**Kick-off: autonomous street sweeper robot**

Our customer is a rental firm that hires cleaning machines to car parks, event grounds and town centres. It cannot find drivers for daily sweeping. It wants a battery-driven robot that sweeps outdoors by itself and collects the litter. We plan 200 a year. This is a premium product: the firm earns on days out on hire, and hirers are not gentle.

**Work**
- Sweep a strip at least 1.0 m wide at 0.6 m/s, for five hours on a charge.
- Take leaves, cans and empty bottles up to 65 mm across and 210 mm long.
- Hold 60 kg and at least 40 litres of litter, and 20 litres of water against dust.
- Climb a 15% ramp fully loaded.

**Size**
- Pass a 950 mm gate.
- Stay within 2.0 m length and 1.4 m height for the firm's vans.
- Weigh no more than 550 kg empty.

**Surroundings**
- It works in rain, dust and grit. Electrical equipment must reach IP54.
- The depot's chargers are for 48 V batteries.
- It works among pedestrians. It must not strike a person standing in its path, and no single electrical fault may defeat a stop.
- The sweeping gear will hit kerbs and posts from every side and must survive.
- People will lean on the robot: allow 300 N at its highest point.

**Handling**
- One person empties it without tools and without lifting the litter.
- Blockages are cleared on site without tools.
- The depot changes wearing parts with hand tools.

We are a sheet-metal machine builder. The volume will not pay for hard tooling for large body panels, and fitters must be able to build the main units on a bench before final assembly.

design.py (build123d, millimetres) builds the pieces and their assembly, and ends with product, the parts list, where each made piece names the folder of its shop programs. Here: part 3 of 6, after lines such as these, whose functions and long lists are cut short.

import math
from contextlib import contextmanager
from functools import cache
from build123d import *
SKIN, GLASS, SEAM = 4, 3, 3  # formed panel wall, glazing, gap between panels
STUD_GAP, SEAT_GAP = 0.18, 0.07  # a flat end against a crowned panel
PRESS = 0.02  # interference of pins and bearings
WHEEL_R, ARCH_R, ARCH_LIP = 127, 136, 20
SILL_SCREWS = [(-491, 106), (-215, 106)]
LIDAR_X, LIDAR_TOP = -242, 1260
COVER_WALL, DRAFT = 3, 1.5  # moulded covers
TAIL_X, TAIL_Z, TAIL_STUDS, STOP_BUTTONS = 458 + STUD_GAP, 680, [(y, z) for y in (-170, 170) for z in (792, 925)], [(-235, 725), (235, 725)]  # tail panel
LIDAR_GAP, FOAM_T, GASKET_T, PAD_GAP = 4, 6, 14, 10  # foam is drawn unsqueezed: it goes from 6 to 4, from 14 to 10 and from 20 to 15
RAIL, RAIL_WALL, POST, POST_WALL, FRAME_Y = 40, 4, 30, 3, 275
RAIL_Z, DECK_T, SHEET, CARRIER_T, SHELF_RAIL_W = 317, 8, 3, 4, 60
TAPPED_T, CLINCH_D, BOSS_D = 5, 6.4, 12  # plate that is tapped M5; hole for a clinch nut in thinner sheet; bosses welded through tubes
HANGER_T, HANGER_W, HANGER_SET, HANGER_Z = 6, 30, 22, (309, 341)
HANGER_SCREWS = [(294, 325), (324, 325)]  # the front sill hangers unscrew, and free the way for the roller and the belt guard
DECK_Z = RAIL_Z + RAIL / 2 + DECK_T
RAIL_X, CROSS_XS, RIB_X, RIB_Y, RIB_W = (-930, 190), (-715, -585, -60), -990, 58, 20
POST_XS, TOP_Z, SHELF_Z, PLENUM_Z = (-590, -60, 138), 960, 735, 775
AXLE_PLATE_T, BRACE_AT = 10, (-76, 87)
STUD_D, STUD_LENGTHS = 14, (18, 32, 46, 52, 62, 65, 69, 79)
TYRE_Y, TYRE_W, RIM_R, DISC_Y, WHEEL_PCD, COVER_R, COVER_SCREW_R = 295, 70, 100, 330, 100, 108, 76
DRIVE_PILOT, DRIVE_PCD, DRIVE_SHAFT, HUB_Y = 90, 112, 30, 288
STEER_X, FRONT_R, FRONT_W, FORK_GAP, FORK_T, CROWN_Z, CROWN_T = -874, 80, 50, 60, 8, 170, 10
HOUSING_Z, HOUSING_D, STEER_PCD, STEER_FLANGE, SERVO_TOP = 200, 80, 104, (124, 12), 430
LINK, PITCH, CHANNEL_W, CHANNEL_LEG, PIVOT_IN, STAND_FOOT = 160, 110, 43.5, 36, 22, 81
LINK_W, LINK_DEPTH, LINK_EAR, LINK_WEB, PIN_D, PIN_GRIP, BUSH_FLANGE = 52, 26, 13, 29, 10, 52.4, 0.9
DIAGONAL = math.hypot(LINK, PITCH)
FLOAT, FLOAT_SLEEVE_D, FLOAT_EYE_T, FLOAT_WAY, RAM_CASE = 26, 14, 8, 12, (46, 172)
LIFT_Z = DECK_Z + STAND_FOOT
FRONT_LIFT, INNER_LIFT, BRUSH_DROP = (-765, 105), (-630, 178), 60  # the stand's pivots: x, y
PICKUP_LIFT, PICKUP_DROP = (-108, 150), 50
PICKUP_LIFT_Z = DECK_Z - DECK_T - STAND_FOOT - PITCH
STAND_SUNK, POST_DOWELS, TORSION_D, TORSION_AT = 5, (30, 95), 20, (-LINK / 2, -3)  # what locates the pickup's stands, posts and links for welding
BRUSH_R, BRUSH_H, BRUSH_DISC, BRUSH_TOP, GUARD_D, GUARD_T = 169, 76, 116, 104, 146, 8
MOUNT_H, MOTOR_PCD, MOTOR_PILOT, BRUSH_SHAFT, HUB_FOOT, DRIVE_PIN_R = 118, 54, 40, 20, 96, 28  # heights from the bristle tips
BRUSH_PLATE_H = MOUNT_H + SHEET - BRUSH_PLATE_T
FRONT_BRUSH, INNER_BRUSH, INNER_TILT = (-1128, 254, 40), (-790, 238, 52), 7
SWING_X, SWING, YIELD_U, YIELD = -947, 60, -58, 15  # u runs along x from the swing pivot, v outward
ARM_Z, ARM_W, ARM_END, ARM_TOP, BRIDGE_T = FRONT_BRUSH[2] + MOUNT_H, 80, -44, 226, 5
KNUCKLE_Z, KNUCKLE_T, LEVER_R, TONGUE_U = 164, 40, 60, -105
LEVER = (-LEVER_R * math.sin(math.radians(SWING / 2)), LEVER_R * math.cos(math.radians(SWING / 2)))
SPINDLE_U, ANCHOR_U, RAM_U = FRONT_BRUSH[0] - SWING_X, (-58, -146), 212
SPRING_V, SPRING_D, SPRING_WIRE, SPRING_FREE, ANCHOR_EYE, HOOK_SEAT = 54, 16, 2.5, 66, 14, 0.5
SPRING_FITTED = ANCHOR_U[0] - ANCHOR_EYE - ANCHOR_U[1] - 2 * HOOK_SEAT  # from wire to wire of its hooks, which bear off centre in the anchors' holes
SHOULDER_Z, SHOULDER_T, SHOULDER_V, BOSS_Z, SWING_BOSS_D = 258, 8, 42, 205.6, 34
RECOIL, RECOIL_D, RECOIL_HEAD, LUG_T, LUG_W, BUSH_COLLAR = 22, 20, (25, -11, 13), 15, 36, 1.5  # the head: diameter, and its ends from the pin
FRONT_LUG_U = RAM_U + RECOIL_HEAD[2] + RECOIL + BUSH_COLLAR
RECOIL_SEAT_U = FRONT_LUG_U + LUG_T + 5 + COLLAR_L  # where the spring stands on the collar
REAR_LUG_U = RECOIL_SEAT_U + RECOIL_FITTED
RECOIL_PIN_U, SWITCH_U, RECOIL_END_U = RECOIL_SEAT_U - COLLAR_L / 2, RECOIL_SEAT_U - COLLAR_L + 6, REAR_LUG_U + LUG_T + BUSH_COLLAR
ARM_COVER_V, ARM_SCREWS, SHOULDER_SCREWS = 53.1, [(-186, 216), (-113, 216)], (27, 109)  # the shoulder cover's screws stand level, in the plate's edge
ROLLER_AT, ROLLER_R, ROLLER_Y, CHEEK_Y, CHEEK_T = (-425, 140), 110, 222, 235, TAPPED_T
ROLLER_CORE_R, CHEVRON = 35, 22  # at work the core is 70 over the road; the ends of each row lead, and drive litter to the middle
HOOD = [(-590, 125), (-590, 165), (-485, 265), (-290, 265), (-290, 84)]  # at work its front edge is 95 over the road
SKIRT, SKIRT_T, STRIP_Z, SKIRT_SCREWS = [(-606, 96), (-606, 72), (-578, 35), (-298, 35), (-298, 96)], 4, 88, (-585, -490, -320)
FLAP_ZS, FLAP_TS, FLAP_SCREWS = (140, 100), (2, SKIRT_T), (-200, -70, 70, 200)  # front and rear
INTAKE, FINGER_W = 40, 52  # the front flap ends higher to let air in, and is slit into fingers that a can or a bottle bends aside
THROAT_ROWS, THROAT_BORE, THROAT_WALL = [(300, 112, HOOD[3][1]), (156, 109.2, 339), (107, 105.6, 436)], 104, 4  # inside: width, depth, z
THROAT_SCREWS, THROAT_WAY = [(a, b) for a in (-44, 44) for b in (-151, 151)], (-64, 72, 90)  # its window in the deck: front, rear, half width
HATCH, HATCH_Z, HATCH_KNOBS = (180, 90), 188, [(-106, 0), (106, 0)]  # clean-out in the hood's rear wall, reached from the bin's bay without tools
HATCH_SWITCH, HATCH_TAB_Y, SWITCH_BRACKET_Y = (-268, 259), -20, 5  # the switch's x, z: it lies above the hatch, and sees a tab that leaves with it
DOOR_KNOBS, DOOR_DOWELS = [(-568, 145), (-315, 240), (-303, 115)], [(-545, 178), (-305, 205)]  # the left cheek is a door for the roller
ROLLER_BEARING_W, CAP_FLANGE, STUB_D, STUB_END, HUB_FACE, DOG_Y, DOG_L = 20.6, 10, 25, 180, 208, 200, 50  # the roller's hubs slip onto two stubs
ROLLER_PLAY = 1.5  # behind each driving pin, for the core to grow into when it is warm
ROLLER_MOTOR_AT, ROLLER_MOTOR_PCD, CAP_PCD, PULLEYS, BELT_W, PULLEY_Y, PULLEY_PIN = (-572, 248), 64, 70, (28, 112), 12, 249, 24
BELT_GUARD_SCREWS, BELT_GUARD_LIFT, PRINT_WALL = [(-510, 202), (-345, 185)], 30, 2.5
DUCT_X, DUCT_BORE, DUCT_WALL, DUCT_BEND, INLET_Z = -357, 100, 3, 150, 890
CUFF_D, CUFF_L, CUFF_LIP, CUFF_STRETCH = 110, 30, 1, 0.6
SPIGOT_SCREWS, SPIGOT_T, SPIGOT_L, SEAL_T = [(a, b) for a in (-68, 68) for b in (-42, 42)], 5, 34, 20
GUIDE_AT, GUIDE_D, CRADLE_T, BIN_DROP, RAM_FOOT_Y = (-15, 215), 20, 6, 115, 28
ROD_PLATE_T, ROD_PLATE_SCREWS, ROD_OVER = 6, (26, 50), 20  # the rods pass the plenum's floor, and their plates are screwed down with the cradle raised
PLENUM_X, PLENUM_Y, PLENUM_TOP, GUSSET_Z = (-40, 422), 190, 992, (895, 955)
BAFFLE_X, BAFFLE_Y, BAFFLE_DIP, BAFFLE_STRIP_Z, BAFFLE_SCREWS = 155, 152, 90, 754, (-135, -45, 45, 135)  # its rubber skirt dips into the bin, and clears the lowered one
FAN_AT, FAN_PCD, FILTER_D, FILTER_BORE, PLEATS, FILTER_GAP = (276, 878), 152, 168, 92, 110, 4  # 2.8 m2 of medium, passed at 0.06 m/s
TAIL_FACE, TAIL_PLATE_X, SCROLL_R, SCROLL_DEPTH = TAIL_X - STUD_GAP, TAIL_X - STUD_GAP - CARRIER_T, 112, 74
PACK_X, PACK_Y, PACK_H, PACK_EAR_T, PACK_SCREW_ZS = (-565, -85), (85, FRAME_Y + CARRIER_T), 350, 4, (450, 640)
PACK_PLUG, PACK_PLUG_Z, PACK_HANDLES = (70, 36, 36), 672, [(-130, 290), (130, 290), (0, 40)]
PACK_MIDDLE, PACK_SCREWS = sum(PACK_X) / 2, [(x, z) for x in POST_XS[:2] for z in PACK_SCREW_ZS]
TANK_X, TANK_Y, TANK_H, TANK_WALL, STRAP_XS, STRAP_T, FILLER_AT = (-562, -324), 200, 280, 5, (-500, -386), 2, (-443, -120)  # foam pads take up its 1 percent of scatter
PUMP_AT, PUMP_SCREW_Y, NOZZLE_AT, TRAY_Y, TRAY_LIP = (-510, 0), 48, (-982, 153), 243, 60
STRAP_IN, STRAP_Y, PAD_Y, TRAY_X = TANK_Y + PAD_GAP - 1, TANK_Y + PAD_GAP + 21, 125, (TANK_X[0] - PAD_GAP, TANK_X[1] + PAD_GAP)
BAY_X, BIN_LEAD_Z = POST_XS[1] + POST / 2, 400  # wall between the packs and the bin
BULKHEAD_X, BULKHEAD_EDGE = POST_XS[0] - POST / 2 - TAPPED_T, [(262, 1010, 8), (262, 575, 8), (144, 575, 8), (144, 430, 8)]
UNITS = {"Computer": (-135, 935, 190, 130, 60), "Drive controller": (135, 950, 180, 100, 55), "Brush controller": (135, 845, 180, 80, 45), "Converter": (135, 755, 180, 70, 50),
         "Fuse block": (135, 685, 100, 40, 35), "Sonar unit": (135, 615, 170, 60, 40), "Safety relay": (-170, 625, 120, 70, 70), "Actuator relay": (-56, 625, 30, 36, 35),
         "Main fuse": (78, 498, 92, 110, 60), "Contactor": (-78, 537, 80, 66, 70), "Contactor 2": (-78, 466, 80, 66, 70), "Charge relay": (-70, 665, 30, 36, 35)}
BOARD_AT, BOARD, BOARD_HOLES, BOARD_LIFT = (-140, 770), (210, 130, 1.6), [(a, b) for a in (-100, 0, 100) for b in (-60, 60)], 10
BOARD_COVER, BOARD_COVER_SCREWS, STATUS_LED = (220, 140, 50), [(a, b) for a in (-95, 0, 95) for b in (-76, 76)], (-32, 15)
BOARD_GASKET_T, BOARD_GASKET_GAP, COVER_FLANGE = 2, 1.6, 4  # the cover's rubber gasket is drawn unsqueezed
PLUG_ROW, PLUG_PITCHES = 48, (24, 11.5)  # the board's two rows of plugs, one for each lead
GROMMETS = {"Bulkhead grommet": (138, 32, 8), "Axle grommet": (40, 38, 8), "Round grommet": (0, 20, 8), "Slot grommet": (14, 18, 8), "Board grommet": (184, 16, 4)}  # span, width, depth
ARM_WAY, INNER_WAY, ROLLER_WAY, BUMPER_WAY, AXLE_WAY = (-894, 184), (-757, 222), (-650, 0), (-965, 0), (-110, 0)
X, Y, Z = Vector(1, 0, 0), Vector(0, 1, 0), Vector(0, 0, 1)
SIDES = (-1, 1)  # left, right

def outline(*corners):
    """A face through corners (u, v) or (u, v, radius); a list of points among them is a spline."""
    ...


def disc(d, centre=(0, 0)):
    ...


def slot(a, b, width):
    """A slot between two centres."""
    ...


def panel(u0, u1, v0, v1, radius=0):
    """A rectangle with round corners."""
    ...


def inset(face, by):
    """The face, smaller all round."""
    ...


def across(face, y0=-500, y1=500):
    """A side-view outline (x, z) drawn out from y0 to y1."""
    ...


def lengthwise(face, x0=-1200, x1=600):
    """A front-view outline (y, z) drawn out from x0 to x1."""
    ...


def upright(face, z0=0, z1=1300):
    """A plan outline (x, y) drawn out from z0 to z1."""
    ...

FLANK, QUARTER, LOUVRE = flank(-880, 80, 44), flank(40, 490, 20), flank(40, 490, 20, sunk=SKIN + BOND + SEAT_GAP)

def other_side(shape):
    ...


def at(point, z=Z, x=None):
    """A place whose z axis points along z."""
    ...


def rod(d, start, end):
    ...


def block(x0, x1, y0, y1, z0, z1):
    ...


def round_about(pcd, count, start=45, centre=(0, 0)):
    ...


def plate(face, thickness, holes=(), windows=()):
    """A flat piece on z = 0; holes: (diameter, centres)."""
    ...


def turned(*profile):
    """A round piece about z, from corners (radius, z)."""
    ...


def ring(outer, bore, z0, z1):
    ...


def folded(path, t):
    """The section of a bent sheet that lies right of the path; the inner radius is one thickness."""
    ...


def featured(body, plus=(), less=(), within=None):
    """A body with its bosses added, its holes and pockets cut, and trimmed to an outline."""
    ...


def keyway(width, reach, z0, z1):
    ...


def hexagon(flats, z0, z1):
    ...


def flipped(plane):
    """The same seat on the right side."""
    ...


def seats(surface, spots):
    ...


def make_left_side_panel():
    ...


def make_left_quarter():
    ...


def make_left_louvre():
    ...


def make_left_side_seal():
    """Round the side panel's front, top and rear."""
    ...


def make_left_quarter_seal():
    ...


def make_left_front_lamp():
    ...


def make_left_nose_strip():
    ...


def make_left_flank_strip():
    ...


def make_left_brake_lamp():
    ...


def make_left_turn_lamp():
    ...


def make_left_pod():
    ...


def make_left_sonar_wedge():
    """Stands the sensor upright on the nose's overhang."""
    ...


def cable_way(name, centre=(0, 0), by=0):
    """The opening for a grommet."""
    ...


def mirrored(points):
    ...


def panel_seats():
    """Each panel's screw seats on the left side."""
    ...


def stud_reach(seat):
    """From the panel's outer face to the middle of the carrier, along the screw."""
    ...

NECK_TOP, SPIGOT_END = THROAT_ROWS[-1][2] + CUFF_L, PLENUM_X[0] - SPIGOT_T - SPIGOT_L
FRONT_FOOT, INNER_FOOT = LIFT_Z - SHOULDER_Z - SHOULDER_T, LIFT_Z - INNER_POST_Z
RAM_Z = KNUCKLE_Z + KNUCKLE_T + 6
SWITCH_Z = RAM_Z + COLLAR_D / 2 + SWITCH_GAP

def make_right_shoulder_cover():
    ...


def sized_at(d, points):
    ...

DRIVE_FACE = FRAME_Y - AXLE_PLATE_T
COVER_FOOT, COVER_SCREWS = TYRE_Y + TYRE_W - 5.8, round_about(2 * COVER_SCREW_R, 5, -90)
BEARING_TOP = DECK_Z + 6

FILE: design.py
def make_servo_output():
    return featured(ring(38, 20, BEARING_TOP, SERVO_TOP), less=[keyway(6 + 2 * PRESS, 12.8, BEARING_TOP, SERVO_TOP)])


def make_fork_crown():
    half = FORK_GAP / 2 + FORK_T + 4
    return plate(panel(-62, 50, -half, half, 8), CROWN_T, [(29.9, [(0, 0)])])


def make_fork_leg():
    return plate(outline((-58, CROWN_Z), (-58, 80, 20), (-14, FRONT_R - 22, 12), (22, FRONT_R - 22, 18), (46, CROWN_Z)), FORK_T, [(12.3, [(0, FRONT_R)])])


def make_front_wheel():
    half = FRONT_W / 2
    body = turned((10.05, -half - 4), (24, -half - 4), (24, -8), (58, -8), (58, -half), (FRONT_R, -half, 10), (FRONT_R, half, 10), (58, half), (58, 8), (24, 8), (24, half + 4), (10.05, half + 4))
    tread = [rod(6, (*p, s * 5), (*p, s * half)) for s in SIDES for p in round_about(2 * FRONT_R, 20, 4.5 * s)]
    return featured(body, less=[*tread, *[rod(24, (*p, -9), (*p, 9)) for p in round_about(84, 6, 0)]])


def make_wheel_sleeve():
    return ring(20, 12.2, -FORK_GAP / 2, FORK_GAP / 2)


def make_bearing_ring(bore_d, outer, width, inner):
    split, land, seat = (bore_d + outer) / 4 - 0.05 * inner, 3 + 0.05 * inner, (bore_d if inner else outer) / 2
    return turned((seat, 0), (split - 1, 0), (split - 1, land), (split + 2, land), (split + 2, width - land), (split - 1, width - land), (split - 1, width), (seat, width))


# ---------------------------------------------------------------- pickup
def make_hood():
    rear, top = HOOD[3]
    less = [upright(Pos(DUCT_X, 0) * face, top - 10, top + 1) for face in [throat_section(*THROAT_ROWS[0][:2], 0), *[disc(CLINCH_D, p) for p in THROAT_SCREWS]]]
    less += [lengthwise(Pos(0, HATCH_Z) * face, rear - 5, rear + 5) for face in [hatch_outline(0, 0), *[disc(CLINCH_D, p) for p in HATCH_KNOBS]]]
    less += [lengthwise(disc(CLINCH_D, (y, z)), x - 5, x + 5) for (x, _), z in zip(HOOD[::4], FLAP_ZS) for y in FLAP_SCREWS]
    less += [lengthwise(disc(6 - PRESS, (s * PICKUP_LIFT[1], PICKUP_LIFT_Z + z)), HOOD[3][0] - 5, HOOD[3][0] + 5) for s in SIDES for z in POST_DOWELS]
    return featured(across(folded(HOOD, SHEET), -CHEEK_Y, CHEEK_Y), less=less)


def throat_section(width, depth, by):
    straight = (width - depth) / 2
    return slot((0, -straight), (0, straight), depth + 2 * by)


def throat_body(wall):
    """A funnel without a ledge, from the hood's window to the neck for the hose; with no wall it is the inside."""
    neck = THROAT_ROWS[-1][2]
    with BuildPart() as part:
        for width, depth, z in THROAT_ROWS:
            with BuildSketch(Plane.XY.offset(z)):
                add(throat_section(width, depth, wall))
        loft(ruled=True)
        root = CUFF_D / 2 if wall else THROAT_BORE / 2 + 0.6
        add(turned((0, neck), (root, neck), (root - 0.6, NECK_TOP), (0, NECK_TOP)))
        if wall:
            chamfer(part.edges().sort_by(Axis.Z)[-1], 1)
            with BuildSketch(Plane.XY.offset(HOOD[3][1])):
                RectangleRounded(THROAT_ROWS[0][1] + 11, THROAT_ROWS[0][0] + 26, 8)
            extrude(amount=wall, taper=DRAFT)
            fillet(part.faces().filter_by(Axis.Z).sort_by(Axis.Z)[1].inner_wires()[0].edges(), wall / 4)
    return part.part


def make_throat():
    return featured(throat_body(THROAT_WALL), less=[throat_body(0), *[upright(disc(7, p)) for p in THROAT_SCREWS]])


def hatch_outline(wider, higher):
    return panel(-HATCH[0] / 2 - wider, HATCH[0] / 2 + wider, -HATCH[1] / 2 - higher, HATCH[1] / 2 + higher, 15)


def make_hatch():
    return plate(hatch_outline(28, 12), SHEET, [(5.5, HATCH_KNOBS)])


def make_hatch_tab():
    (x, z), face = HATCH_SWITCH, HOOD[3][0] + SHEET
    return plate(outline((face, z - 59), (x + 13, z - 29, 5), (x + 13, z + 12, 5), (face, z + 12)), SHEET)


def make_switch_bracket():
    (x, z), face = HATCH_SWITCH, HOOD[3][0]
    return plate(outline((face, z - 12), (x + 13, z - 12, 5), (x + 13, z + 13, 5), (face, z + 13)), TAPPED_T, [(12.5, [(x, z)])])


def cheek(corners, holes):
    edge = outline((SKIRT[0][0], 76, 3), (HOOD[4][0], 76, 3), (HOOD[3][0], HOOD[3][1] + 6, 6), *corners)
    return plate(edge, CHEEK_T, [(40, [ROLLER_AT]), (5.5, round_about(CAP_PCD, 3, 90, ROLLER_AT)), (5, [(x, STRIP_Z) for x in SKIRT_SCREWS]), *holes])


def make_idler_cheek():
    return cheek([(-488, 271, 6), (SKIRT[0][0], 158, 6)], [(6.6, DOOR_KNOBS), (6.2, DOOR_DOWELS)])


def make_door_frame():
    """An arch in the hood's left end, through which the roller comes out."""
    inside = inset(outline(HOOD[0], *[(*corner, 8) for corner in HOOD[1:4]], HOOD[4]), SHEET + 0.03)
    return plate((inside - slot(ROLLER_AT, (ROLLER_AT[0], 0), 2 * ROLLER_R + 6)).face(), CHEEK_T, [(6, DOOR_KNOBS), (6 - PRESS, DOOR_DOWELS)])


def make_drive_cheek():
    return cheek([(-520, 271, 10), (-545, 292, 10), (-616, 292, 20), (-616, 210, 20), (SKIRT[0][0], 170, 20)], [(40.4, [ROLLER_MOTOR_AT]), (5, BELT_GUARD_SCREWS), (6.6, round_about(ROLLER_MOTOR_PCD, 4, centre=ROLLER_MOTOR_AT))])


def make_skirt():
    return plate(outline(*SKIRT), SKIRT_T, [(5.5, [(x, STRIP_Z) for x in SKIRT_SCREWS])])


def make_skirt_strip():
    return plate(panel(SKIRT[0][0] + 4, SKIRT[-1][0] - 4, STRIP_Z - 7, STRIP_Z + 8, 2), SHEET, [(5.5, [(x, STRIP_Z) for x in SKIRT_SCREWS])])


def flap(k, bottom, slits=()):
    face = panel(1 - CHEEK_Y, CHEEK_Y - 1, bottom, FLAP_ZS[k] + 10)
    return plate(face, FLAP_TS[k], [(5.5, [(y, FLAP_ZS[k]) for y in FLAP_SCREWS])], slits)


def make_front_flap():
    return flap(0, SKIRT[2][1] + INTAKE, [slot((y, 0), (y, HOOD[0][1] - 2), 3) for k in range(8) for y in [(k - 3.5) * FINGER_W]])


def make_rear_flap():
    return flap(1, SKIRT[2][1])


def make_flap_strip():
    return plate(panel(4 - CHEEK_Y, CHEEK_Y - 4, -9, 9, 2), SHEET, [(5.5, [(y, 0) for y in FLAP_SCREWS])])


CAP_Y, STUB_SHOULDER = CHEEK_Y + CHEEK_T, CHEEK_Y - ROLLER_BEARING_W  # the cheeks' outer faces; the bearings' inner faces


def bearing_cap_blank():
    """Lies inside the cheek, which shuts its bearing in."""
    seat, z0 = 23.5 - PRESS / 2, -ROLLER_BEARING_W - 3
    return turned((20, z0), (27.5, z0), (28, z0 + 0.5), (28, -CAP_FLANGE), (42, -CAP_FLANGE), (42, -0.5), (41.5, 0), (24, 0), (seat, -0.5), (seat, -ROLLER_BEARING_W), (20, -ROLLER_BEARING_W))


def make_bearing_cap():
    return featured(bearing_cap_blank(), less=[rod(5, (*p, -CAP_FLANGE), (*p, 0)) for p in round_about(CAP_PCD, 3, 90)])


def stub_blank(*outer_end):
    """A tapered nose for the roller's hub, then the bearing's seat."""
    r = STUB_D / 2
    return turned((0, STUB_END), (r - 3, STUB_END), (r, STUB_END + 5), (r, STUB_SHOULDER), (10.005, STUB_SHOULDER), (10.005, CHEEK_Y - 1), *outer_end)


def roller_shaft_blank():
    end = PULLEY_Y + 30
    return stub_blank((9.99, CHEEK_Y), (9.99, end - 1), (9, end), (0, end))


def idler_stub_blank():
    end = CHEEK_Y - 0.3
    return stub_blank((9.3, end), (4, end), (4, end - 22), (0, end - 22))


def cross_hole(d, z):
    return rod(d, (-70, 0, z), (70, 0, z))


def make_roller_shaft():
    return featured(roller_shaft_blank(), less=[cross_hole(6 - PRESS, DOG_Y), cross_hole(6 - PRESS, PULLEY_Y + PULLEY_PIN)])


def make_idler_stub():
    return featured(idler_stub_blank(), less=[cross_hole(6 - PRESS, DOG_Y)])


def make_roller():
    """Hollow core with a sunk, slotted hub at each end, and eight rows of bristles in a chevron."""
    tuft = outline((ROLLER_CORE_R - 2, -3), (ROLLER_R - 0.5, -10), (ROLLER_R - 0.5, 10), (ROLLER_CORE_R - 2, 3))
    row = loft([Pos(0, 0, s * (ROLLER_Y - 0.5)) * Rot(0, 0, -CHEVRON * abs(s)) * tuft for s in (-1, 0, 1)], ruled=True)
    rows = [Rot(0, 0, 22.5 + CHEVRON + 45 * k) * row for k in range(8)]
    end = [(ROLLER_CORE_R, ROLLER_Y), (31, ROLLER_Y), (31, HUB_FACE), (STUB_D / 2 + 0.1, HUB_FACE), (STUB_D / 2 + 0.1, STUB_END - 2), (ROLLER_CORE_R - 8, STUB_END - 2)]
    slots = [upright(panel(-DOG_L / 2 - 1, DOG_L / 2 + 1, -3.1, 3.1), s * (DOG_Y - 3 - ROLLER_PLAY), s * ROLLER_Y) for s in SIDES]
    return featured(turned(*end, *[(r, -z) for r, z in end[::-1]]), rows, slots)


def pulley_blank(d, bore_d, hub):
    """Five grooves of section PJ (ISO 9982): pitch 2.34, 40 degrees."""
    r, b = d / 2, bore_d / 2
    grooves = [(r - deep, 3 + BELT_W / 2 + 2.34 * k + along) for k in range(-2, 3) for deep, along in ((0, -1), (2.2, -0.2), (2.2, 0.2), (0, 1))]
    return turned((b + 0.5, 0), (r + 2, 0), (r + 2, 2.5), (r, 2.5), *grooves, (r, BELT_W + 3.5), (r + 2, BELT_W + 3.5), (r + 2, 18), (hub / 2, 18), (hub / 2, 29.5), (hub / 2 - 0.5, 30), (b, 30), (b, 0.5))


def make_roller_pulley():
    return featured(pulley_blank(PULLEYS[1], 20, 36), less=[cross_hole(6 - PRESS, PULLEY_PIN)])


def make_motor_pulley():
    return featured(pulley_blank(PULLEYS[0], 14, 24), less=[cross_hole(4 - PRESS, PULLEY_PIN)])

def belt_loop(extra):
    a, b = Vector(*ROLLER_MOTOR_AT), Vector(*ROLLER_AT)
    ra, rb, way = PULLEYS[0] / 2 + extra, PULLEYS[1] / 2 + extra, (b - a).normalized()
    angle = math.degrees(math.acos((ra - rb) / (b - a).length))
    n, m = way.rotate(Axis.Z, angle), way.rotate(Axis.Z, -angle)
    return Face(Wire([Edge.make_three_point_arc(a + n * ra, a - way * ra, a + m * ra), Edge.make_line(a + m * ra, b + m * rb), Edge.make_three_point_arc(b + m * rb, b + way * rb, b + n * rb), Edge.make_line(b + n * rb, a + n * ra)]))


def make_belt():
    """Drawn stretched by 4 percent, as it is fitted; only its back is drawn, without the ribs."""
    return plate(belt_loop(2.5), BELT_W, windows=[belt_loop(0)])


def make_belt_guard():
    """A cup round belt, pulleys and hubs; its rim ends 8 from the cheek."""
    depth = BELT_GUARD_LIFT + PRINT_WALL - 8
    hubs = [(42, ROLLER_AT), (30, ROLLER_MOTOR_AT)]
    caps = [upright(disc(d + 2 * PRINT_WALL, p), -9 - PRINT_WALL, 0) for d, p in hubs]
    holes = [upright(disc(d, p), -9, depth) for d, p in [*hubs, *sized_at(5.5, BELT_GUARD_SCREWS)]]
    ear = upright(slot(ROLLER_AT, BELT_GUARD_SCREWS[1], 24), 0, PRINT_WALL)
    return featured(upright(belt_loop(5 + PRINT_WALL), 0, depth), [ear, *caps], [upright(belt_loop(5), PRINT_WALL, depth), *holes])


def make_roller_motor():
    body = turned((0, CHEEK_Y - 190), (37, CHEEK_Y - 190), (40, CHEEK_Y - 187), (40, CHEEK_Y), (20, CHEEK_Y), (20, CHEEK_Y + 3), (7.05, CHEEK_Y + 3), (7.05, CHEEK_Y - 40), (0, CHEEK_Y - 40))
    return featured(body, less=[rod(6, (*p, CHEEK_Y), (*p, CHEEK_Y - 14)) for p in round_about(ROLLER_MOTOR_PCD, 4)])


def make_roller_motor_shaft():
    return featured(rod(13.98, (0, 0, CHEEK_Y - 39.9), (0, 0, PULLEY_Y + 30)), less=[cross_hole(4, PULLEY_Y + PULLEY_PIN)])


# ---------------------------------------------------------------- water and electrics
def tank_body(less):
    """Drawn about the middle of its parting; the flanks lean in from there for draft."""
    length, half = TANK_X[1] - TANK_X[0] - 2 * less, TANK_H / 2 - less
    with BuildPart() as part:
        for z, lean in ((-half, 4), (0, 0), (half, 4)):
            with BuildSketch(Plane.XY.offset(z)):
                RectangleRounded(length - 2 * lean, 2 * (TANK_Y - less - lean), 40 - less - lean)
        loft(ruled=True)
        fillet(part.edges().group_by(Axis.Z)[0] + part.edges().group_by(Axis.Z)[-1], 22 - less)
        for s in SIDES:  # two troughs stiffen the top and the bottom
            with BuildSketch(Plane((0, 0, s * half), z_dir=Z * -s, x_dir=X)):
                with Locations((0, -65), (0, 65)):
                    Rectangle(length + 20, 30 + 0.8 * less)
            extrude(amount=5, taper=45, mode=Mode.SUBTRACT)
    return part.part


TANK_HOLES = [(45, FILLER_AT[1], 1), (16, 0, -1)]  # diameter, y, top or bottom


def make_tank():
    return featured(tank_body(0), less=[tank_body(TANK_WALL), *[rod(d, (0, y, s * (TANK_H / 2 - 10)), (0, y, s * TANK_H)) for d, y, s in TANK_HOLES]])


def make_tank_cap():
    return turned((18, -12), (22, -12), (24, -7), (23.3, -5), (23.3, 0), (32, 0), (32, 12), (9, 14), (9, 38), (0, 38), (0, 2), (18, 2))


def make_tank_outlet():
    return turned((3, 11), (7.5, 11), (9.4, 6), (8.8, 5), (8.8, 0), (13, 0), (13, -8), (5, -8), (5, -30), (3, -30))


def make_tank_strap():
    y, z = STRAP_IN + STRAP_T, TANK_H + PAD_GAP + STRAP_T
    section = folded([(-y - 29, STRAP_T), (-y, STRAP_T), (-y, z), (y, z), (y, STRAP_T), (y + 29, STRAP_T)], STRAP_T)
    return featured(lengthwise(section, -15, 15), less=[rod(6.6, (0, s * STRAP_Y, 0), (0, s * STRAP_Y, 5)) for s in SIDES])


def make_tank_pad():
    return plate(panel(-15, 15, -30, 30, 3), GASKET_T)


def make_pump():
    return featured(upright(panel(-20, 20, -56, 56, 6), 0, 4), [rod(64, (-50, 0, 35), (25, 0, 35)), block(25, 55, -34, 34, 4, 70)], [rod(5.5, (0, s * PUMP_SCREW_Y, 0), (0, s * PUMP_SCREW_Y, 4)) for s in SIDES])


def make_nozzle():
    return turned((1, 14), (5, 14), (5, 0), (8, 0), (8, -8), (5, -8), (5, -38), (8, -38), (8, -46), (2.5, -62), (1, -62))


def make_nozzle_valve():
    """The anti-drip cap in front of the lance."""
    steps_out = [lengthwise(disc(d, (0, -38)), x0, x1) for d, x0, x1 in ((22, -19, -12), (10, -26, -19))]
    return featured(lengthwise(disc(8, (0, -38)), -12, -2), steps_out, [make_nozzle()])


def plug_nose():
    return panel(-25, 25, -12, 12, 4)


def make_battery():
    """Its outer face lies on z = 0; y counts up from the deck."""
    half, (low, high) = (PACK_X[1] - PACK_X[0]) / 2, (z - DECK_Z for z in PACK_SCREW_ZS)
    with BuildPart() as part:
        add(across(panel(-half, half, PACK_Y[0] - PACK_Y[1], 0, 8), 0, PACK_H))
        with BuildSketch():
            with Locations(*[(s * (half + 4), (low + high) / 2) for s in SIDES]):
                RectangleRounded(66, high - low + 30, 5)
            with Locations(*[(x - PACK_MIDDLE, z - DECK_Z) for x, z in PACK_SCREWS]):
                Circle(3.5, mode=Mode.SUBTRACT)
        extrude(amount=PACK_EAR_T)
        add([across(panel(x - 70, x + 70, -20, 46, 16) - panel(x - 58, x + 58, -10, 34, 6), y - 8, y + 8) for x, y in PACK_HANDLES])
        add(upright(Pos(0, PACK_PLUG_Z - DECK_Z) * plug_nose(), -20, 0), mode=Mode.SUBTRACT)
    return part.part


def make_battery_plug():
    width, height, depth = PACK_PLUG
    return featured(upright(panel(-width / 2, width / 2, -height / 2, height / 2, 3), 0, depth), [upright(plug_nose(), -19, 0)])


def make_unit(name):
    """A boxed unit with a fixing ear at each end, and its socket."""
    width, height, depth = UNITS[name][2:]
    ears = plate(panel(-width / 2 - 16, width / 2 + 16, -12, 12, 4), 3, [(5.5, [(s * (width / 2 + 8), 0) for s in SIDES])])
    fins = [block(x, x + 4, -height / 2, height / 2, depth - 6, depth) for x in range(-width // 2 + 30, width // 2 - 8, 10) if width > 175]
    return featured(upright(panel(-width / 2, width / 2, -height / 2, height / 2, 4), 0, depth), [ears], [*fins, block(-width / 2 + 5, -width / 2 + 21, -8, 8, depth - 4, depth)])


def make_controller_board():
    x, y = plug_spot("actuator supply")
    pegs = [(x - 3.2, y + dy) for dy in (5.2, -10.9)]  # of a four-pole Molex Mega-Fit header
    return plate(panel(-BOARD[0] / 2, BOARD[0] / 2, -BOARD[1] / 2, BOARD[1] / 2), BOARD[2], [(3.2, BOARD_HOLES), (3, pegs)])


def cover_plan(less):
    width, height, _ = BOARD_COVER
    return panel(less - width / 2, width / 2 - less, less - height / 2, height / 2 - less, 7 - less)


def cover_flange():
    half, top = BOARD_COVER[0] / 2 + 5, BOARD_COVER_SCREWS[1][1] + 8
    return panel(-half, half, -top, top, 8)


def make_board_gasket():
    return plate(cover_flange(), BOARD_GASKET_T, [(5.5, BOARD_COVER_SCREWS)], [cover_plan(COVER_WALL)])


def board_cover_body(less):
    with BuildPart() as part:
        with BuildSketch(Plane.XY.offset(BOARD_GASKET_GAP)):
            add(cover_plan(less))
        extrude(amount=BOARD_COVER[2] - BOARD_GASKET_GAP - less, taper=DRAFT)
        fillet(part.edges().group_by(Axis.Z)[-1], 4 - less)
        if not less:
            with BuildSketch(Plane.XY.offset(BOARD_GASKET_GAP)):
                add(cover_flange())
            extrude(amount=COVER_FLANGE, taper=DRAFT)
    return part.part


def make_board_cover():
    depth = BOARD_COVER[2]
    ways = [Pos(0, s * PLUG_ROW) * Rot(0, 0, 90) * upright(cable_way("Board grommet"), 10, depth) for s in SIDES]
    holes = [upright(disc(d, p), 0, depth) for d, p in [(3.2, STATUS_LED), *sized_at(5.5, BOARD_COVER_SCREWS)]]
    return featured(board_cover_body(0), less=[board_cover_body(COVER_WALL), *ways, *holes])


def make_light_pipe():
    return turned((0, -36), (1.5, -36), (1.5, 0), (2.5, 0), (2.5, 0.6), (0, 1))


def make_standoff(d, flats, length):
    return featured(hexagon(flats, 0, length), [rod(d, (0, 0, -6), (0, 0, 0))], [rod(d, (0, 0, length - 7), (0, 0, length))])


# ---------------------------------------------------------------- the other hand
def make_right_side_panel():
    return other_side(make_left_side_panel())


def make_right_quarter():
    return other_side(make_left_quarter())


def make_right_louvre():
    return other_side(make_left_louvre())


def make_right_side_seal():
    return other_side(make_left_side_seal())


def make_right_quarter_seal():
    return other_side(make_left_quarter_seal())


def make_right_sonar_wedge():
    return other_side(make_left_sonar_wedge())


def make_right_front_lamp():
    return other_side(make_left_front_lamp())


def make_right_nose_strip():
    return other_side(make_left_nose_strip())


def make_right_flank_strip():
    return other_side(make_left_flank_strip())


def make_right_brake_lamp():
    return other_side(make_left_brake_lamp())


def make_right_turn_lamp():
    return other_side(make_left_turn_lamp())


def make_right_pod():
    return make_left_pod().mirror(Plane.YZ)


def make_left_shoulder_cover():
    return other_side(make_right_shoulder_cover())


# ---------------------------------------------------------------- standard parts
HEADS = {"ISO7380": {4: (7.6, 2.2, 2.5), 5: (9.5, 2.75, 3), 6: (10.5, 3.3, 4), 8: (14, 4.4, 5)}, "ISO4762": {3: (5.5, 3, 2.5), 5: (8.5, 5, 4), 6: (10, 6, 5), 8: (13, 8, 6)}, "ISO4017": {8: (13, 5.3), 10: (16, 6.4), 12: (18, 7.5)}}


def make_screw(standard, d, length):
    head, shank = HEADS[standard][d], rod(d, (0, 0, -length), (0, 0, 0))
    if standard == "ISO4017":
        return featured(shank, [hexagon(head[0], 0, head[1])])
    r, height, key = head[0] / 2, head[1], head[2]
    top = r if standard == "ISO4762" else 0.62 * r
    return featured(shank, [turned((0, 0), (r, 0), (r, 0.25 * height), (top, height), (0, height))], [hexagon(key, 0.45 * height, height)])


def make_star_knob(d):
    lobes = [upright(disc(7, p), 0, 16) for p in round_about(28, 7)]
    return featured(turned((0, -10), (d / 2, -10), (d / 2, 0), (6, 0), (6, 8), (12.5, 8), (12.5, 16, 2), (0, 16)), less=lobes)


def make_nut(d, flats, height, collar=0):
    """collar: the height over a nylon insert."""
    return featured(hexagon(flats, 0, height), [rod(0.94 * flats, (0, 0, 1), (0, 0, collar))] if collar else [], [rod(d, (0, 0, 0), (0, 0, 20))])


def make_clinch_nut():
    return turned((2.5, -0.9), (CLINCH_D / 2, -0.9), (CLINCH_D / 2, 0), (4.35, 0), (4.35, 2), (2.5, 2))


def make_washer(outer, bore_d, thickness):
    return ring(outer, bore_d, 0, thickness)


def make_dowel(d, length):
    return rod(d, (0, 0, 0), (0, 0, length))


# ---------------------------------------------------------------- where each copy stands, and how it gets there
PLACES, BODIES, JOINS, JOINTS, LOOPS, STOPS, SPRINGS, DRIVES = {}, {"frame": []}, [], [], [], [], [], []
STEPS = [[]]
HERE, FRONT_VIEW, SIDE_VIEW = Location(), Plane.YZ.location, Plane.XZ.location


def copy(piece, place=HERE, body="frame"):
    PLACES.setdefault(piece, []).append(place)
    name = f"{piece}-{len(PLACES[piece])}"
    BODIES.setdefault(body, []).append(name)
    return name


def copies(piece, shape):
    return [place * shape for place in PLACES[piece]]


def numbers(vector):
    return [round(v, 3) for v in vector]


def step(names, *moves):
    """The moves lead from the place outward."""
    way = {"path": [numbers(m) for m in moves]} if len(moves) > 1 else {"from": numbers(moves[0].normalized()), "travel": round(moves[0].length)} if moves else {}
    STEPS[-1].append({"put": names, **way})
    return names[0]


def put(piece, place=HERE, *moves, body="frame", **joined):
    name = step([copy(piece, place, body)], *moves)
    JOINS.extend([name, other, how] for how, others in joined.items() for other in ([others] if isinstance(others, str) else others))
    return name


def unit(fixed, moving, place, bodies, *moves):
    """The two parts of a bought unit."""
    names = [copy(fixed, place, bodies[0]), copy(moving, place, bodies[1])]
    step(names, *moves)
    return names


@contextmanager
def group(name, *moves):
    """What is built aside, and then comes in as one."""
    STEPS.append([])
    yield
    steps_aside = STEPS.pop()
    STEPS[-1].append({"group": name, "steps": steps_aside})
    step(["@" + name], *moves)


def way(place, x, y, z):
    return Plane(place).from_local_coords((x, y, z)) - place.position


# Each screw that has no lock nut, but for those of panels, packs and knobs, is set with medium-strength thread locker, which is not listed as a join
def screws(kind, place, spots, z=0, down=False, body="frame", moves=()):
    """Screws along the place's z, their heads on its plus side, or on its minus side if down."""
    names = [copy(kind, place * Pos(*spot, z) * Rot(180 * down, 0, 0), body) for spot in spots]
    step(names, *moves or [way(place, 0, 0, (int(kind.split("x")[-1]) + 4) * (-1 if down else 1))])
    return names


def clinch_nuts(place, spots, sheet, body="frame"):
    """On the sheet's far face, where the place's z leaves it."""
    names = [copy("Clinch nut M5", place * Pos(*spot, 0), body) for spot in spots]
    step(names, way(place, 0, 0, 8))
    JOINS.extend([name, sheet, "press"] for name in names)


def joint(name, kind, on, moves, point, axis, **more):
    JOINTS.append({"name": name, "type": kind, "on": on, "moves": moves, "at": numbers(point), "axis": numbers(axis), **more})


def drive(name, by, rated, peak, speed, brake=False):
    DRIVES.append({"joint": name, "by": by, "rated": rated, "peak": peak, "speed": speed, "brake": brake})


def pinned(point, axis, body, clip_from=X):
    """A clevis pin through the point, its head toward the axis, and its clip."""
    head = Vector(*point) + axis * PIN_GRIP / 2
    put("Clevis pin", at(head, axis), axis * (PIN_GRIP + 8), body=body)
    put("Clip", at(head - axis * (PIN_GRIP + 1.025), axis, -clip_from), clip_from * 18, body=body)


def hand(side):
    return "left" if side < 0 else "right"


def side_plane(side, y, thickness):
    """For a plate drawn in the side view, whose inner face lies at y."""
    return Pos(0, y + thickness if side > 0 else -y, 0) * SIDE_VIEW


def outward(side, x, z):
    """z points out along y; y points up."""
    return at((x, 0, z), Y * side, X * -side)


def hanger_place(k, side):
    return at((SILL_SCREWS[k][0] - side * HANGER_T / 2, 0, 0), X * side, Y * side)


def sill_stud(k, side, hanger):
    seat = seats(FLANK, SILL_SCREWS)[k]
    seat = seat if side < 0 else flipped(seat)
    put("Panel stud 32", seat.offset(-SKIN - STUD_GAP).location, seat.z_dir * 40, weld=hanger)


def fit_front_hangers():
    for s in SIDES:
        with group(f"{hand(s)} front hanger", Y * s * 80):
            sill_stud(0, s, put("Front sill hanger", hanger_place(0, s)))
        screws("Button screw M6x12", FRONT_VIEW, [(s * y, z) for y, z in HANGER_SCREWS], SILL_SCREWS[0][0] + HANGER_T / 2)


def weld_frame():
    lengthways, upward = at((0, 0, 0), Z, Y), at((0, 0, 0), -X, Z)
    under, post_y = DECK_Z - DECK_T, FRAME_Y - POST / 2
    deck = put("Deck", Pos(0, 0, under))
    rails = [put("Rail", Pos(RAIL_X[0], s * (FRAME_Y - RAIL / 2), RAIL_Z), Z * -60, weld=deck) for s in SIDES]
    cross = [put("Cross tube", Pos(x, RAIL - FRAME_Y, RAIL_Z) * lengthways, Z * -60, weld=[deck, *rails]) for x in CROSS_XS]
    plates = [put("Axle plate", side_plane(s, DRIVE_FACE, AXLE_PLATE_T), Z * -60, weld=rail) for s, rail in zip(SIDES, rails)]
    for s in SIDES:
        put("Nose rib", Pos(RIB_X, s * RIB_Y, RAIL_Z), Z * -60, weld=[deck, cross[0]])
        for x, y in (FRONT_LIFT, INNER_LIFT):
            put("Lift stand", Pos(x + PIVOT_IN, s * y, DECK_Z) * Rot(0, 0, 180), Z * 60, weld=deck)
        put("Pickup stand", Pos(PICKUP_LIFT[0] + PIVOT_IN, s * PICKUP_LIFT[1], under + STAND_SUNK) * Rot(0, 180, 0), Z * -230, weld=deck)
    put("Axle brace", Pos(BRACE_AT[0], -DRIVE_FACE, BRACE_AT[1]) * lengthways, Z * -60, weld=plates)
    posts = [[put(piece, Pos(x, s * post_y, DECK_Z) * upward, Z * 60, weld=deck) for x, piece in zip(POST_XS, ("Upright", "Upright", "Rear upright"))] for s in SIDES]
    for s, p in zip(SIDES, posts):
        for x, z in PACK_SCREWS:
            put("Thread boss", outward(s, x, z) * Pos(0, 0, FRAME_Y), Y * s * 40, weld=p[POST_XS.index(x)])
    put("Bay wall", Pos(BAY_X, 0, 0) * FRONT_VIEW, X * 60, weld=[deck, *(p[1] for p in posts)])
    for s, p in zip(SIDES, posts):
        shelf = put("Shelf rail", Pos(POST_XS[0] + POST / 2, s * (FRAME_Y - SHELF_RAIL_W / 2), SHELF_Z - POST / 2) * Rot(180 * (s > 0), 0, 0), Y * s * 80, weld=p[:2])
        for x in STRAP_XS:
            put("Thread boss", Pos(x, s * STRAP_Y, SHELF_Z), Z * 40, weld=shelf)
    plenum_rails = [put("Plenum rail", Pos(POST_XS[1] + POST / 2, s * post_y, PLENUM_Z - POST / 2), Y * s * 60, weld=p[1:]) for s, p in zip(SIDES, posts)]
    with group("plenum", Z * 230):
        shell = put("Plenum shell")
        clinch_nuts(at((PLENUM_X[0] + SHEET, 0, INLET_Z), X, Y), SPIGOT_SCREWS, shell)
        baffle = put("Baffle", Pos(BAFFLE_X, 0, 0) * FRONT_VIEW, Z * -230, weld=shell)
        clinch_nuts(at((BAFFLE_X, 0, BAFFLE_STRIP_Z), -X, Y), [(y, 0) for y in BAFFLE_SCREWS], baffle)
        walls = [put(piece, side_plane(s, PLENUM_Y, t), Y * s * 60, weld=shell) for s, piece, t in zip(SIDES, ("Filter wall", "Fan wall"), (TAPPED_T, SHEET))]
        put("Filter spigot", outward(-1, *FAN_AT) * Pos(0, 0, -PLENUM_Y), Y * -30, weld=walls[1])
        floor = put("Plenum floor", Pos(0, 0, PLENUM_Z), Z * -60, weld=[shell, baffle, *walls])
        clinch_nuts(at((GUIDE_AT[0], 0, PLENUM_Z), -Z, X), mirrored([(x, GUIDE_AT[1]) for x in ROD_PLATE_SCREWS]), floor)
        for y, z in TAIL_STUDS:
            put("Panel stud 32", at((TAIL_PLATE_X, y, z), X), X * 60, weld=shell)
    JOINS.extend([floor, rail, "weld"] for rail in plenum_rails)
    for s, p, wall, t in zip(SIDES, posts, walls, (TAPPED_T, SHEET)):
        put("Plenum gusset", at((POST_XS[2] - POST / 2 - SHEET * (s > 0), s * (PLENUM_Y + t), 0), X * s, Y * s), X * -30, weld=[wall, p[2]])
    tops = [put("Top rail", Pos(POST_XS[0] - POST / 2, s * post_y, TOP_Z + POST / 2), Z * 60, weld=p) for s, p in zip(SIDES, posts)]
    for s, top in zip(SIDES, tops):
        put("Thread boss", Pos(LIDAR_X, s * post_y, TOP_Z + POST), Z * 40, weld=top)
    for x in POST_XS[:2]:
        put("Top cross tube", Pos(x, POST - FRAME_Y, TOP_Z + POST / 2) * lengthways, Z * 60, weld=tops)
    put("Bulkhead", Pos(BULKHEAD_X, 0, 0) * FRONT_VIEW, X * -60, weld=[p[0] for p in posts])
    for s, rail, top, p in zip(SIDES, rails, tops, posts):
        with group(f"{hand(s)} carrier", Y * s * 60):
            carrier = put("Carrier", side_plane(s, FRAME_Y, CARRIER_T))
            for seat in sum(panel_seats().values(), []):
                length = next(n for n in STUD_LENGTHS if n > stud_reach(seat) - SKIN - 1)
                seat = seat if s < 0 else flipped(seat)
                put(f"Panel stud {length}", seat.offset(-SKIN - STUD_GAP).location, seat.z_dir * 40, weld=carrier)
            put("Hanger pad", hanger_place(0, s) * Pos(0, 0, -s * HANGER_T), Y * s * 40, weld=carrier)
            sill_stud(1, s, put("Rear sill hanger", hanger_place(1, s), Y * s * 40, weld=carrier))
        JOINS.extend([carrier, other, "weld"] for other in (rail, top, *p))
    put("Round grommet", at((BAY_X + SHEET, 0, BIN_LEAD_Z), X), X * 30, press="Bay wall-1")
    for piece, spot in (("Axle grommet", AXLE_WAY), ("Round grommet", ROLLER_WAY), ("Round grommet", BUMPER_WAY)):
        put(piece, Pos(*spot, DECK_Z), Z * 30, press=deck)
    for x, y in mirrored([ARM_WAY, INNER_WAY]):
        put("Slot grommet", Pos(x + GROMMETS["Slot grommet"][0] / 2, y, DECK_Z) * Rot(0, 0, 90), Z * 30, press=deck)


def fit_wheels():
    for s in SIDES:
        name, place = f"{hand(s)} wheel", outward(s, 0, WHEEL_R)
        motor = unit("Wheel drive", "Wheel drive shaft", place, ("frame", name), Y * s * -76, X * 300)
        screws("Cap screw M8x25", place, round_about(DRIVE_PCD, 6, 0), FRAME_Y)
        put("Wheel hub", place, Y * s * 60, body=name)
        put("Washer 10x40", place * Pos(0, 0, DISC_Y + 8), Y * s * 30, body=name)
        screws("Bolt M10x20", place, [(0, 0)], DISC_Y + 11, body=name)
        unit("Rim", "Tyre", place, (name, name), Y * s * 80)
        screws("Bolt M10x16", place, round_about(WHEEL_PCD, 4), DISC_Y + 5, body=name)
        step([copy("Wheel cover spacer", place * Pos(*spot, DISC_Y + 5), name) for spot in COVER_SCREWS], Y * s * 40)
        put("Wheel cover", place, Y * s * 40, body=name)
        screws("Button screw M4x8", place, COVER_SCREWS, TYRE_Y + TYRE_W - 2, body=name)
        joint(name, "hinge", "frame", name, (0, s * DISC_Y, WHEEL_R), -Y)
        drive(name, motor, 90, 220, 300, brake=True)


def fit_steering():
    place, axle = Pos(STEER_X, 0, 0), outward(-1, STEER_X, FRONT_R)
    with group("steering head", Z * 170):
        housing = put("Steering housing", place)
        for z, move in ((HOUSING_Z, -30), (BEARING_TOP - 16, 30)):
            rings = unit("Steering bearing outer", "Steering bearing inner", place * Pos(0, 0, z), ("frame", "fork"), Z * move)
            JOINS.append([rings[0], housing, "press"])
            if z == HOUSING_Z:
                put("Bearing spacer", place, Z * 150, body="fork")
    with group("fork", Z * -260):
        crown = put("Fork crown", place * Pos(0, 0, CROWN_Z), body="fork")
        shaft = put("Steering shaft", place, Z * 30, body="fork", weld=crown)
        for s in SIDES:
            put("Fork leg", place * side_plane(s, FORK_GAP / 2, FORK_T), Z * -30, body="fork", weld=crown)
        put("Steering key", place, X * 20, body="fork", press=shaft)
        unit("Front wheel sleeve", "Front wheel", axle, ("fork", "front wheel"), Z * -120)
        for s in SIDES:
            put("Washer M12", outward(s, STEER_X, FRONT_R) * Pos(0, 0, FORK_GAP / 2 + FORK_T), Y * s * 20, body="fork")
        screws("Bolt M12x100", axle, [(0, 0)], FORK_GAP / 2 + FORK_T + 2.5, body="fork")
        put("Lock nut M12", at((STEER_X, FORK_GAP / 2 + FORK_T + 2.5, FRONT_R), Y), Y * 25, body="fork")
    JOINS.append(["Steering bearing inner-1", shaft, "press"])
    servo = unit("Steering servo", "Steering servo output", place, ("frame", "fork"), Z * 90)
    screws("Cap screw M8x30", place, round_about(STEER_PCD, 4), DECK_Z + STEER_FLANGE[1] + 10)
    put("Washer 8x30", place * Pos(0, 0, SERVO_TOP), Z * 20, body="fork")
    screws("Button screw M8x16", place, [(0, 0)], SERVO_TOP + 3, body="fork")
    joint("steering", "hinge", "frame", "fork", (STEER_X, 0, HOUSING_Z + 8), Z, range=[-75, 75])
    joint("front wheel", "hinge", "fork", "front wheel", (STEER_X, 0, FRONT_R), -Y)
    drive("steering", servo, 40, 100, 45)


def link_bushes(name, place, body):
    for s in SIDES:
        for x in (0, -LINK):
            put("Small bush", place * at((x, s * (LINK_W / 2 - SHEET), 0), Y * -s), way(place, 0, -s * 8, 0), body=body, press=name)


def link(place, body):
    link_bushes(put("Lift link", place, body=body), place, body)


def lower_link(pivot):
    return Pos(*pivot)


def upper_link(pivot):
    return Pos(*pivot) * Pos(0, 0, PITCH) * Rot(180, 0, 0)


def ram_place(pivot):
    """The actuator is the parallelogram's diagonal, from the stand's upper pin to the post's lower one."""
    return Plane(Vector(*pivot) + Z * PITCH, x_dir=(-LINK, 0, -PITCH), z_dir=Vector(-LINK, 0, -PITCH).cross(Y)).location


def lift_pins(pivot, side, body):
    for dx, holder in ((0, "frame"), (-LINK, body)):
        for dz, clip_from in ((0, -Z), (PITCH, Z)):
            pinned(Vector(*pivot) + Vector(dx, 0, dz), Y * side, holder, clip_from=clip_from)


def fit_ram(piece, name, pivot, move):
    """The actuator comes in with the sleeve in its slot."""
    with group(f"{name} actuator", move):
        ram = unit(piece, f"{piece} rod", ram_place(pivot), (f"{name} actuator", f"{name} rod"))
        slider = put("Float sleeve", at(Vector(*pivot) + Z * PITCH, Y), Y * 30, body=f"{name} sleeve")
    STOPS.extend({"joint": f"{name} float", "at": end, "between": [ram[0], slider]} for end in (0, FLOAT))
    return ram


def lift_joints(name, body, pivot, drop, ram, force):
    """The actuator lowers the head until its brush motor's current shows the sweeping depth."""
    p, along = Vector(*pivot), Vector(-LINK, 0, -PITCH).normalized()
    stroke = round(math.hypot(math.sqrt(LINK ** 2 - drop ** 2), PITCH + drop) - DIAGONAL, 1)
    joint(f"{name} actuator", "hinge", "frame", f"{name} sleeve", p + Z * PITCH, Y)
    joint(f"{name} float", "slide", f"{name} sleeve", f"{name} actuator", p + Z * PITCH, -along, range=[0, FLOAT], after={name: stroke}, holds_by="load")
    joint(name, "slide", f"{name} actuator", f"{name} rod", p + Z * PITCH, along, range=[0, stroke], after={f"{name} float": 0})
    joint(f"{name} lower link", "hinge", "frame", f"{name} lower link", p, Y)
    joint(f"{name} post", "hinge", f"{name} lower link", body, p - X * LINK, Y)
    joint(f"{name} upper link", "hinge", "frame", f"{name} upper link", p + Z * PITCH, Y)
    LOOPS.extend({"between": [f"{name} {other}", body], "at": numbers(p - X * LINK + Z * dz), "axis": [0, 1, 0]} for other, dz in (("upper link", PITCH), ("rod", 0)))
    drive(name, ram, force, 1.5 * force, 10, brake=True)


def fit_lift(name, body, pivot, side):
    with group(f"{name} lower link", Z * 160):
        link(lower_link(pivot), f"{name} lower link")
    ram = fit_ram("Lift actuator", name, pivot, Z * 160)
    with group(f"{name} upper link", Z * 60):
        link(upper_link(pivot), f"{name} upper link")
    lift_pins(pivot, side, body)
    lift_joints(name, body, pivot, BRUSH_DROP, ram, 500)


def fit_brush(name, place, body, side, guard):
    """Gearmotor on a mounting plate, hub and brush under it."""
    motor = unit("Brush motor", "Brush motor shaft", place, (body, name), way(place, 0, 0, 90))
    if guard:
        with group(f"{name} guard", way(place, 0, 0, -40)):
            under = place * Pos(0, 0, MOUNT_H - GUARD_T)
            put("Ring edge", under, way(place, 0, 0, -20), body=body, glue=put("Guard ring", under, body=body))
    screws("Button screw M5x20" if guard else "Button screw M5x16", place, round_about(MOTOR_PCD, 4), MOUNT_H - GUARD_T if guard else BRUSH_PLATE_H, down=True, body=body)
    hub = put("Brush hub", place, way(place, 0, 0, -40), body=name)
    for s in SIDES:
        put("Drive pin", place * Pos(0, s * DRIVE_PIN_R, BRUSH_TOP - 16), way(place, 0, 0, -20), body=name, press=hub)
    unit("Brush disc", "Bristles", place, (name, name), way(place, 0, 0, -40))
    put("Washer 8x30", place * Pos(0, 0, HUB_FOOT - 13), way(place, 0, 0, -90), body=name)
    screws("Bolt M8x30", place, [(0, 0)], HUB_FOOT - 13, down=True, body=name)
    joint(name, "hinge", body, name, (place * Pos(0, 0, MOUNT_H + 10)).position, way(place, 0, 0, side))  # the front edge sweeps inward
    drive(name, motor, 6, 15, 720)


def large_bushes(seat, point, length, body):
    for z, s in ((0, -1), (length, 1)):
        put("Large bush", at(Vector(*point) + Z * z, Z * s), Z * s * 20, body=body, press=seat)


def fit_recoil(s, base, spot):
    """The sprung rod under the shoulder plate, with the swing actuator pinned to its head."""
    side = hand(s)
    shoulder, body, on_rod = f"{side} shoulder", f"{side} recoil", lambda u: spot(u, LEVER[1], RAM_Z)
    lugs = [put("Recoil lug", at(on_rod(u), X, Y), Z * -30, body=shoulder, weld=base) for u in (FRONT_LUG_U, REAR_LUG_U)]
    put("Recoil web", Pos(spot(0, LEVER[1], 0) + Y * TAPPED_T / 2) * SIDE_VIEW, Y * s * 30, body=shoulder, weld=[base, lugs[1]])
    bushes = [put("Large bush", at(on_rod(u), X * k), X * k * 20, body=shoulder, press=lug) for k, u, lug in zip(SIDES, (FRONT_LUG_U, REAR_LUG_U + LUG_T), lugs)]
    switch = Pos(spot(SWITCH_U, LEVER[1], 0)) * Rot(0, 0, 90)
    put("Safety switch", switch * Pos(0, 0, SWITCH_Z), Z * 50, body=shoulder)
    for z, move in ((SHOULDER_Z + SHOULDER_T, 20), (SHOULDER_Z - 6, -35)):
        put("Thin nut M12", switch * Pos(0, 0, z), Z * move, body=shoulder)
    spring = put("Recoil spring", at(on_rod(RECOIL_SEAT_U), X), Z * -50, body=shoulder)
    put("Recoil collar", at(on_rod(RECOIL_SEAT_U), -X, Y), Z * -50, body=body)
    with group(f"{side} swing drive", X * -180):
        ram = unit("Swing actuator", "Swing actuator rod", Pos(spot(RAM_U, LEVER[1], 0)), (f"{side} swing actuator", f"{side} swing rod"))
        slider = put("Recoil rod", at(on_rod(RAM_U), X, Z), X * 30, body=body)
        pinned(on_rod(RAM_U), Z, body)
    put("Recoil pin", at(on_rod(RECOIL_PIN_U) - Y * 16, Y), Y * s * 40, body=body, press=slider)
    end = put("Washer 8x30", at(on_rod(RECOIL_END_U), X), X * 20, body=body)
    screws("Button screw M8x16", at(on_rod(RECOIL_END_U), X), [(0, 0)], 3, body=body)
    joint(body, "slide", shoulder, body, on_rod(RECOIL_SEAT_U), X, range=[0, RECOIL])
    STOPS.extend({"joint": body, "at": travel, "between": pair} for travel, pair in ((0, [end, bushes[1]]), (RECOIL, [slider, bushes[0]])))
    SPRINGS.append({"copy": spring, "from": [shoulder, numbers(on_rod(REAR_LUG_U))], "to": [body, numbers(on_rod(RECOIL_SEAT_U))]})
    return ram

def fit_front_arm(s):
    side = hand(s)
    shoulder, knuckle_body, arm, name = (f"{side} {word}" for word in ("shoulder", "knuckle", "arm", "swing"))
    pivot = Pos(SWING_X, s * FRONT_BRUSH[1], 0)
    spot = lambda u, v, z: Vector(SWING_X + u, s * (FRONT_BRUSH[1] + v), z)
    handed = lambda z, t: pivot * Pos(0, 0, z) if s > 0 else pivot * Pos(0, 0, z + t) * Rot(180, 0, 0)
    post_foot, anchor_z = Pos(FRONT_LIFT[0] - LINK - PIVOT_IN, s * FRONT_LIFT[1], 0), KNUCKLE_Z + KNUCKLE_T / 2
    with group(f"{side} front unit", Z * -320):
        base = put("Shoulder plate", handed(SHOULDER_Z, SHOULDER_T), body=shoulder)
        front_post = put("Front post", post_foot * Pos(0, 0, SHOULDER_Z + SHOULDER_T), Z * 30, body=shoulder, weld=base)
        put("Post back", post_foot * Pos(CHANNEL_LEG - SHEET, 0, 0) * FRONT_VIEW, X * 30, body=shoulder, weld=[base, front_post])
        boss = put("Swing boss", pivot * Pos(0, 0, BOSS_Z), Z * -30, body=shoulder, weld=base)
        ram = fit_recoil(s, base, spot)
        large_bushes(boss, spot(0, 0, BOSS_Z), SHOULDER_Z + SHOULDER_T - BOSS_Z, shoulder)
        with group(f"{side} knuckle", Z * -80):
            knuckle = put("Knuckle", handed(KNUCKLE_Z, KNUCKLE_T), body=knuckle_body)
            put("Swing shaft", pivot * Pos(0, 0, KNUCKLE_Z), Z * -115, body=knuckle_body, press=knuckle)
            for z, up in ((KNUCKLE_Z, -1), (KNUCKLE_Z + KNUCKLE_T, 1)):
                put("Small bush", at(spot(YIELD_U, 0, z), Z * up), Z * up * 10, body=knuckle_body, press=knuckle)
            put("Spring anchor", at(spot(ANCHOR_U[0], SPRING_V, anchor_z), -X, Y), X * -20, body=knuckle_body)
        put("Washer 8x30", pivot * Pos(0, 0, SHOULDER_Z + SHOULDER_T + 1.6), Z * 20, body=knuckle_body)
        screws("Button screw M8x16", pivot, [(0, 0)], SHOULDER_Z + SHOULDER_T + 4.6, body=knuckle_body)
        pinned(spot(*LEVER, KNUCKLE_Z - 0.2 + PIN_GRIP / 2), Z, knuckle_body, clip_from=Y * s)
        with group(f"{side} arm beam", X * -80):
            beam = put("Arm beam", pivot, body=arm)
            for v in SIDES:
                clinch_nuts(pivot * outward(-v, 0, 0) * Pos(0, 0, SHEET - ARM_W / 2), [(v * u, z) for u, z in ARM_SCREWS], beam, arm)
            put("Washer M10", pivot * Pos(YIELD_U, 0, ARM_Z + SHEET), Z * 80, body=arm)
            put("Arm bridge", pivot * Pos(0, 0, KNUCKLE_Z + KNUCKLE_T + 1), Z * 30, body=arm, weld=beam)  # welded on a gauge block, which sets the end play
            put("Spring anchor", at(spot(ANCHOR_U[1], ARM_W / 2, anchor_z), Y * s, X), Y * s * 20, body=arm)
            put("Lock nut M6", at(spot(ANCHOR_U[1], ARM_W / 2 - SHEET, anchor_z), Y * -s, X), Y * s * -15, body=arm)
        pinned(spot(YIELD_U, 0, ARM_Z - 0.2 + PIN_GRIP / 2), Z, arm, clip_from=Y * s)
        ends = [spot(ANCHOR_U[0] - ANCHOR_EYE - HOOK_SEAT - along, SPRING_V, anchor_z) for along in (0, SPRING_FITTED)]
        spring = put("Arm spring", at(ends[0], -X), Y * s * 30, body=knuckle_body)
        fit_brush(f"{side} front brush", pivot * Pos(SPINDLE_U, 0, FRONT_BRUSH[2]), arm, s, True)
        for v in SIDES:
            step([copy("Arm cover spacer", pivot * outward(v, u, z) * Pos(0, 0, ARM_W / 2), arm) for u, z in ARM_SCREWS], Y * v * 20)
        put("Arm cover", pivot, Z * 110, body=arm)
        for v in SIDES:
            screws("Button screw M5x8", pivot * outward(v, 0, 0), [(-v * u, z) for u, z in ARM_SCREWS], ARM_COVER_V + 0.1, body=arm)
        put(f"{side.title()} shoulder cover", pivot, Z * 70, body=shoulder)
        screws("Button screw M4x10", pivot * outward(s, 0, 0), [(-s * u, SHOULDER_Z + SHOULDER_T / 2) for u in SHOULDER_SCREWS], SHOULDER_V + 3, body=shoulder)
    fit_lift(f"{side} front lift", shoulder, (FRONT_LIFT[0], s * FRONT_LIFT[1], LIFT_Z), s)
    joint(f"{name} actuator", "hinge", f"{side} recoil", f"{name} actuator", spot(RAM_U, LEVER[1], RAM_Z), Z)
    # From 14 degrees of swing on, the bristle tips lap the inner brush's, and leave no strip unswept
    joint(name, "slide", f"{name} actuator", f"{name} rod", spot(RAM_U - 110, LEVER[1], RAM_Z), X, range=[0, round(-2 * LEVER[0], 1)], after={f"{side} recoil": 0})
    joint(f"{side} arm pivot", "hinge", shoulder, knuckle_body, spot(0, 0, 235), Z * -s)
    joint(f"{side} break-away", "hinge", knuckle_body, arm, spot(YIELD_U, 0, anchor_z), Z * s, range=[0, YIELD])
    LOOPS.append({"between": [f"{name} rod", knuckle_body], "at": numbers(spot(*LEVER, RAM_Z)), "axis": [0, 0, 1]})
    STOPS.extend({"joint": f"{side} break-away", "at": end, "between": [beam, knuckle]} for end in (0, YIELD))
    SPRINGS.append({"copy": spring, "from": [knuckle_body, numbers(ends[0])], "to": [arm, numbers(ends[1])]})
    drive(name, ram, 500, 750, 15, brake=True)


def inner_brush_place(s):
    return Pos(INNER_BRUSH[0], s * INNER_BRUSH[1], INNER_BRUSH[2]) * Rot(0, -INNER_TILT, 0)


def fit_inner_brush(s):
    body, place = f"{hand(s)} inner post", inner_brush_place(s)
    with group(f"{hand(s)} inner unit", Z * -420):
        channel_post = put("Inner post", Pos(INNER_LIFT[0] - LINK - PIVOT_IN, s * INNER_LIFT[1], LIFT_Z - INNER_FOOT), body=body)
        put("Brush plate", place * Pos(0, 0, BRUSH_PLATE_H) * Rot(0, 0, 180 * (s < 0)), Y * s * 30, body=body, weld=channel_post)
        fit_brush(f"{hand(s)} inner brush", place, body, s, False)
    return body
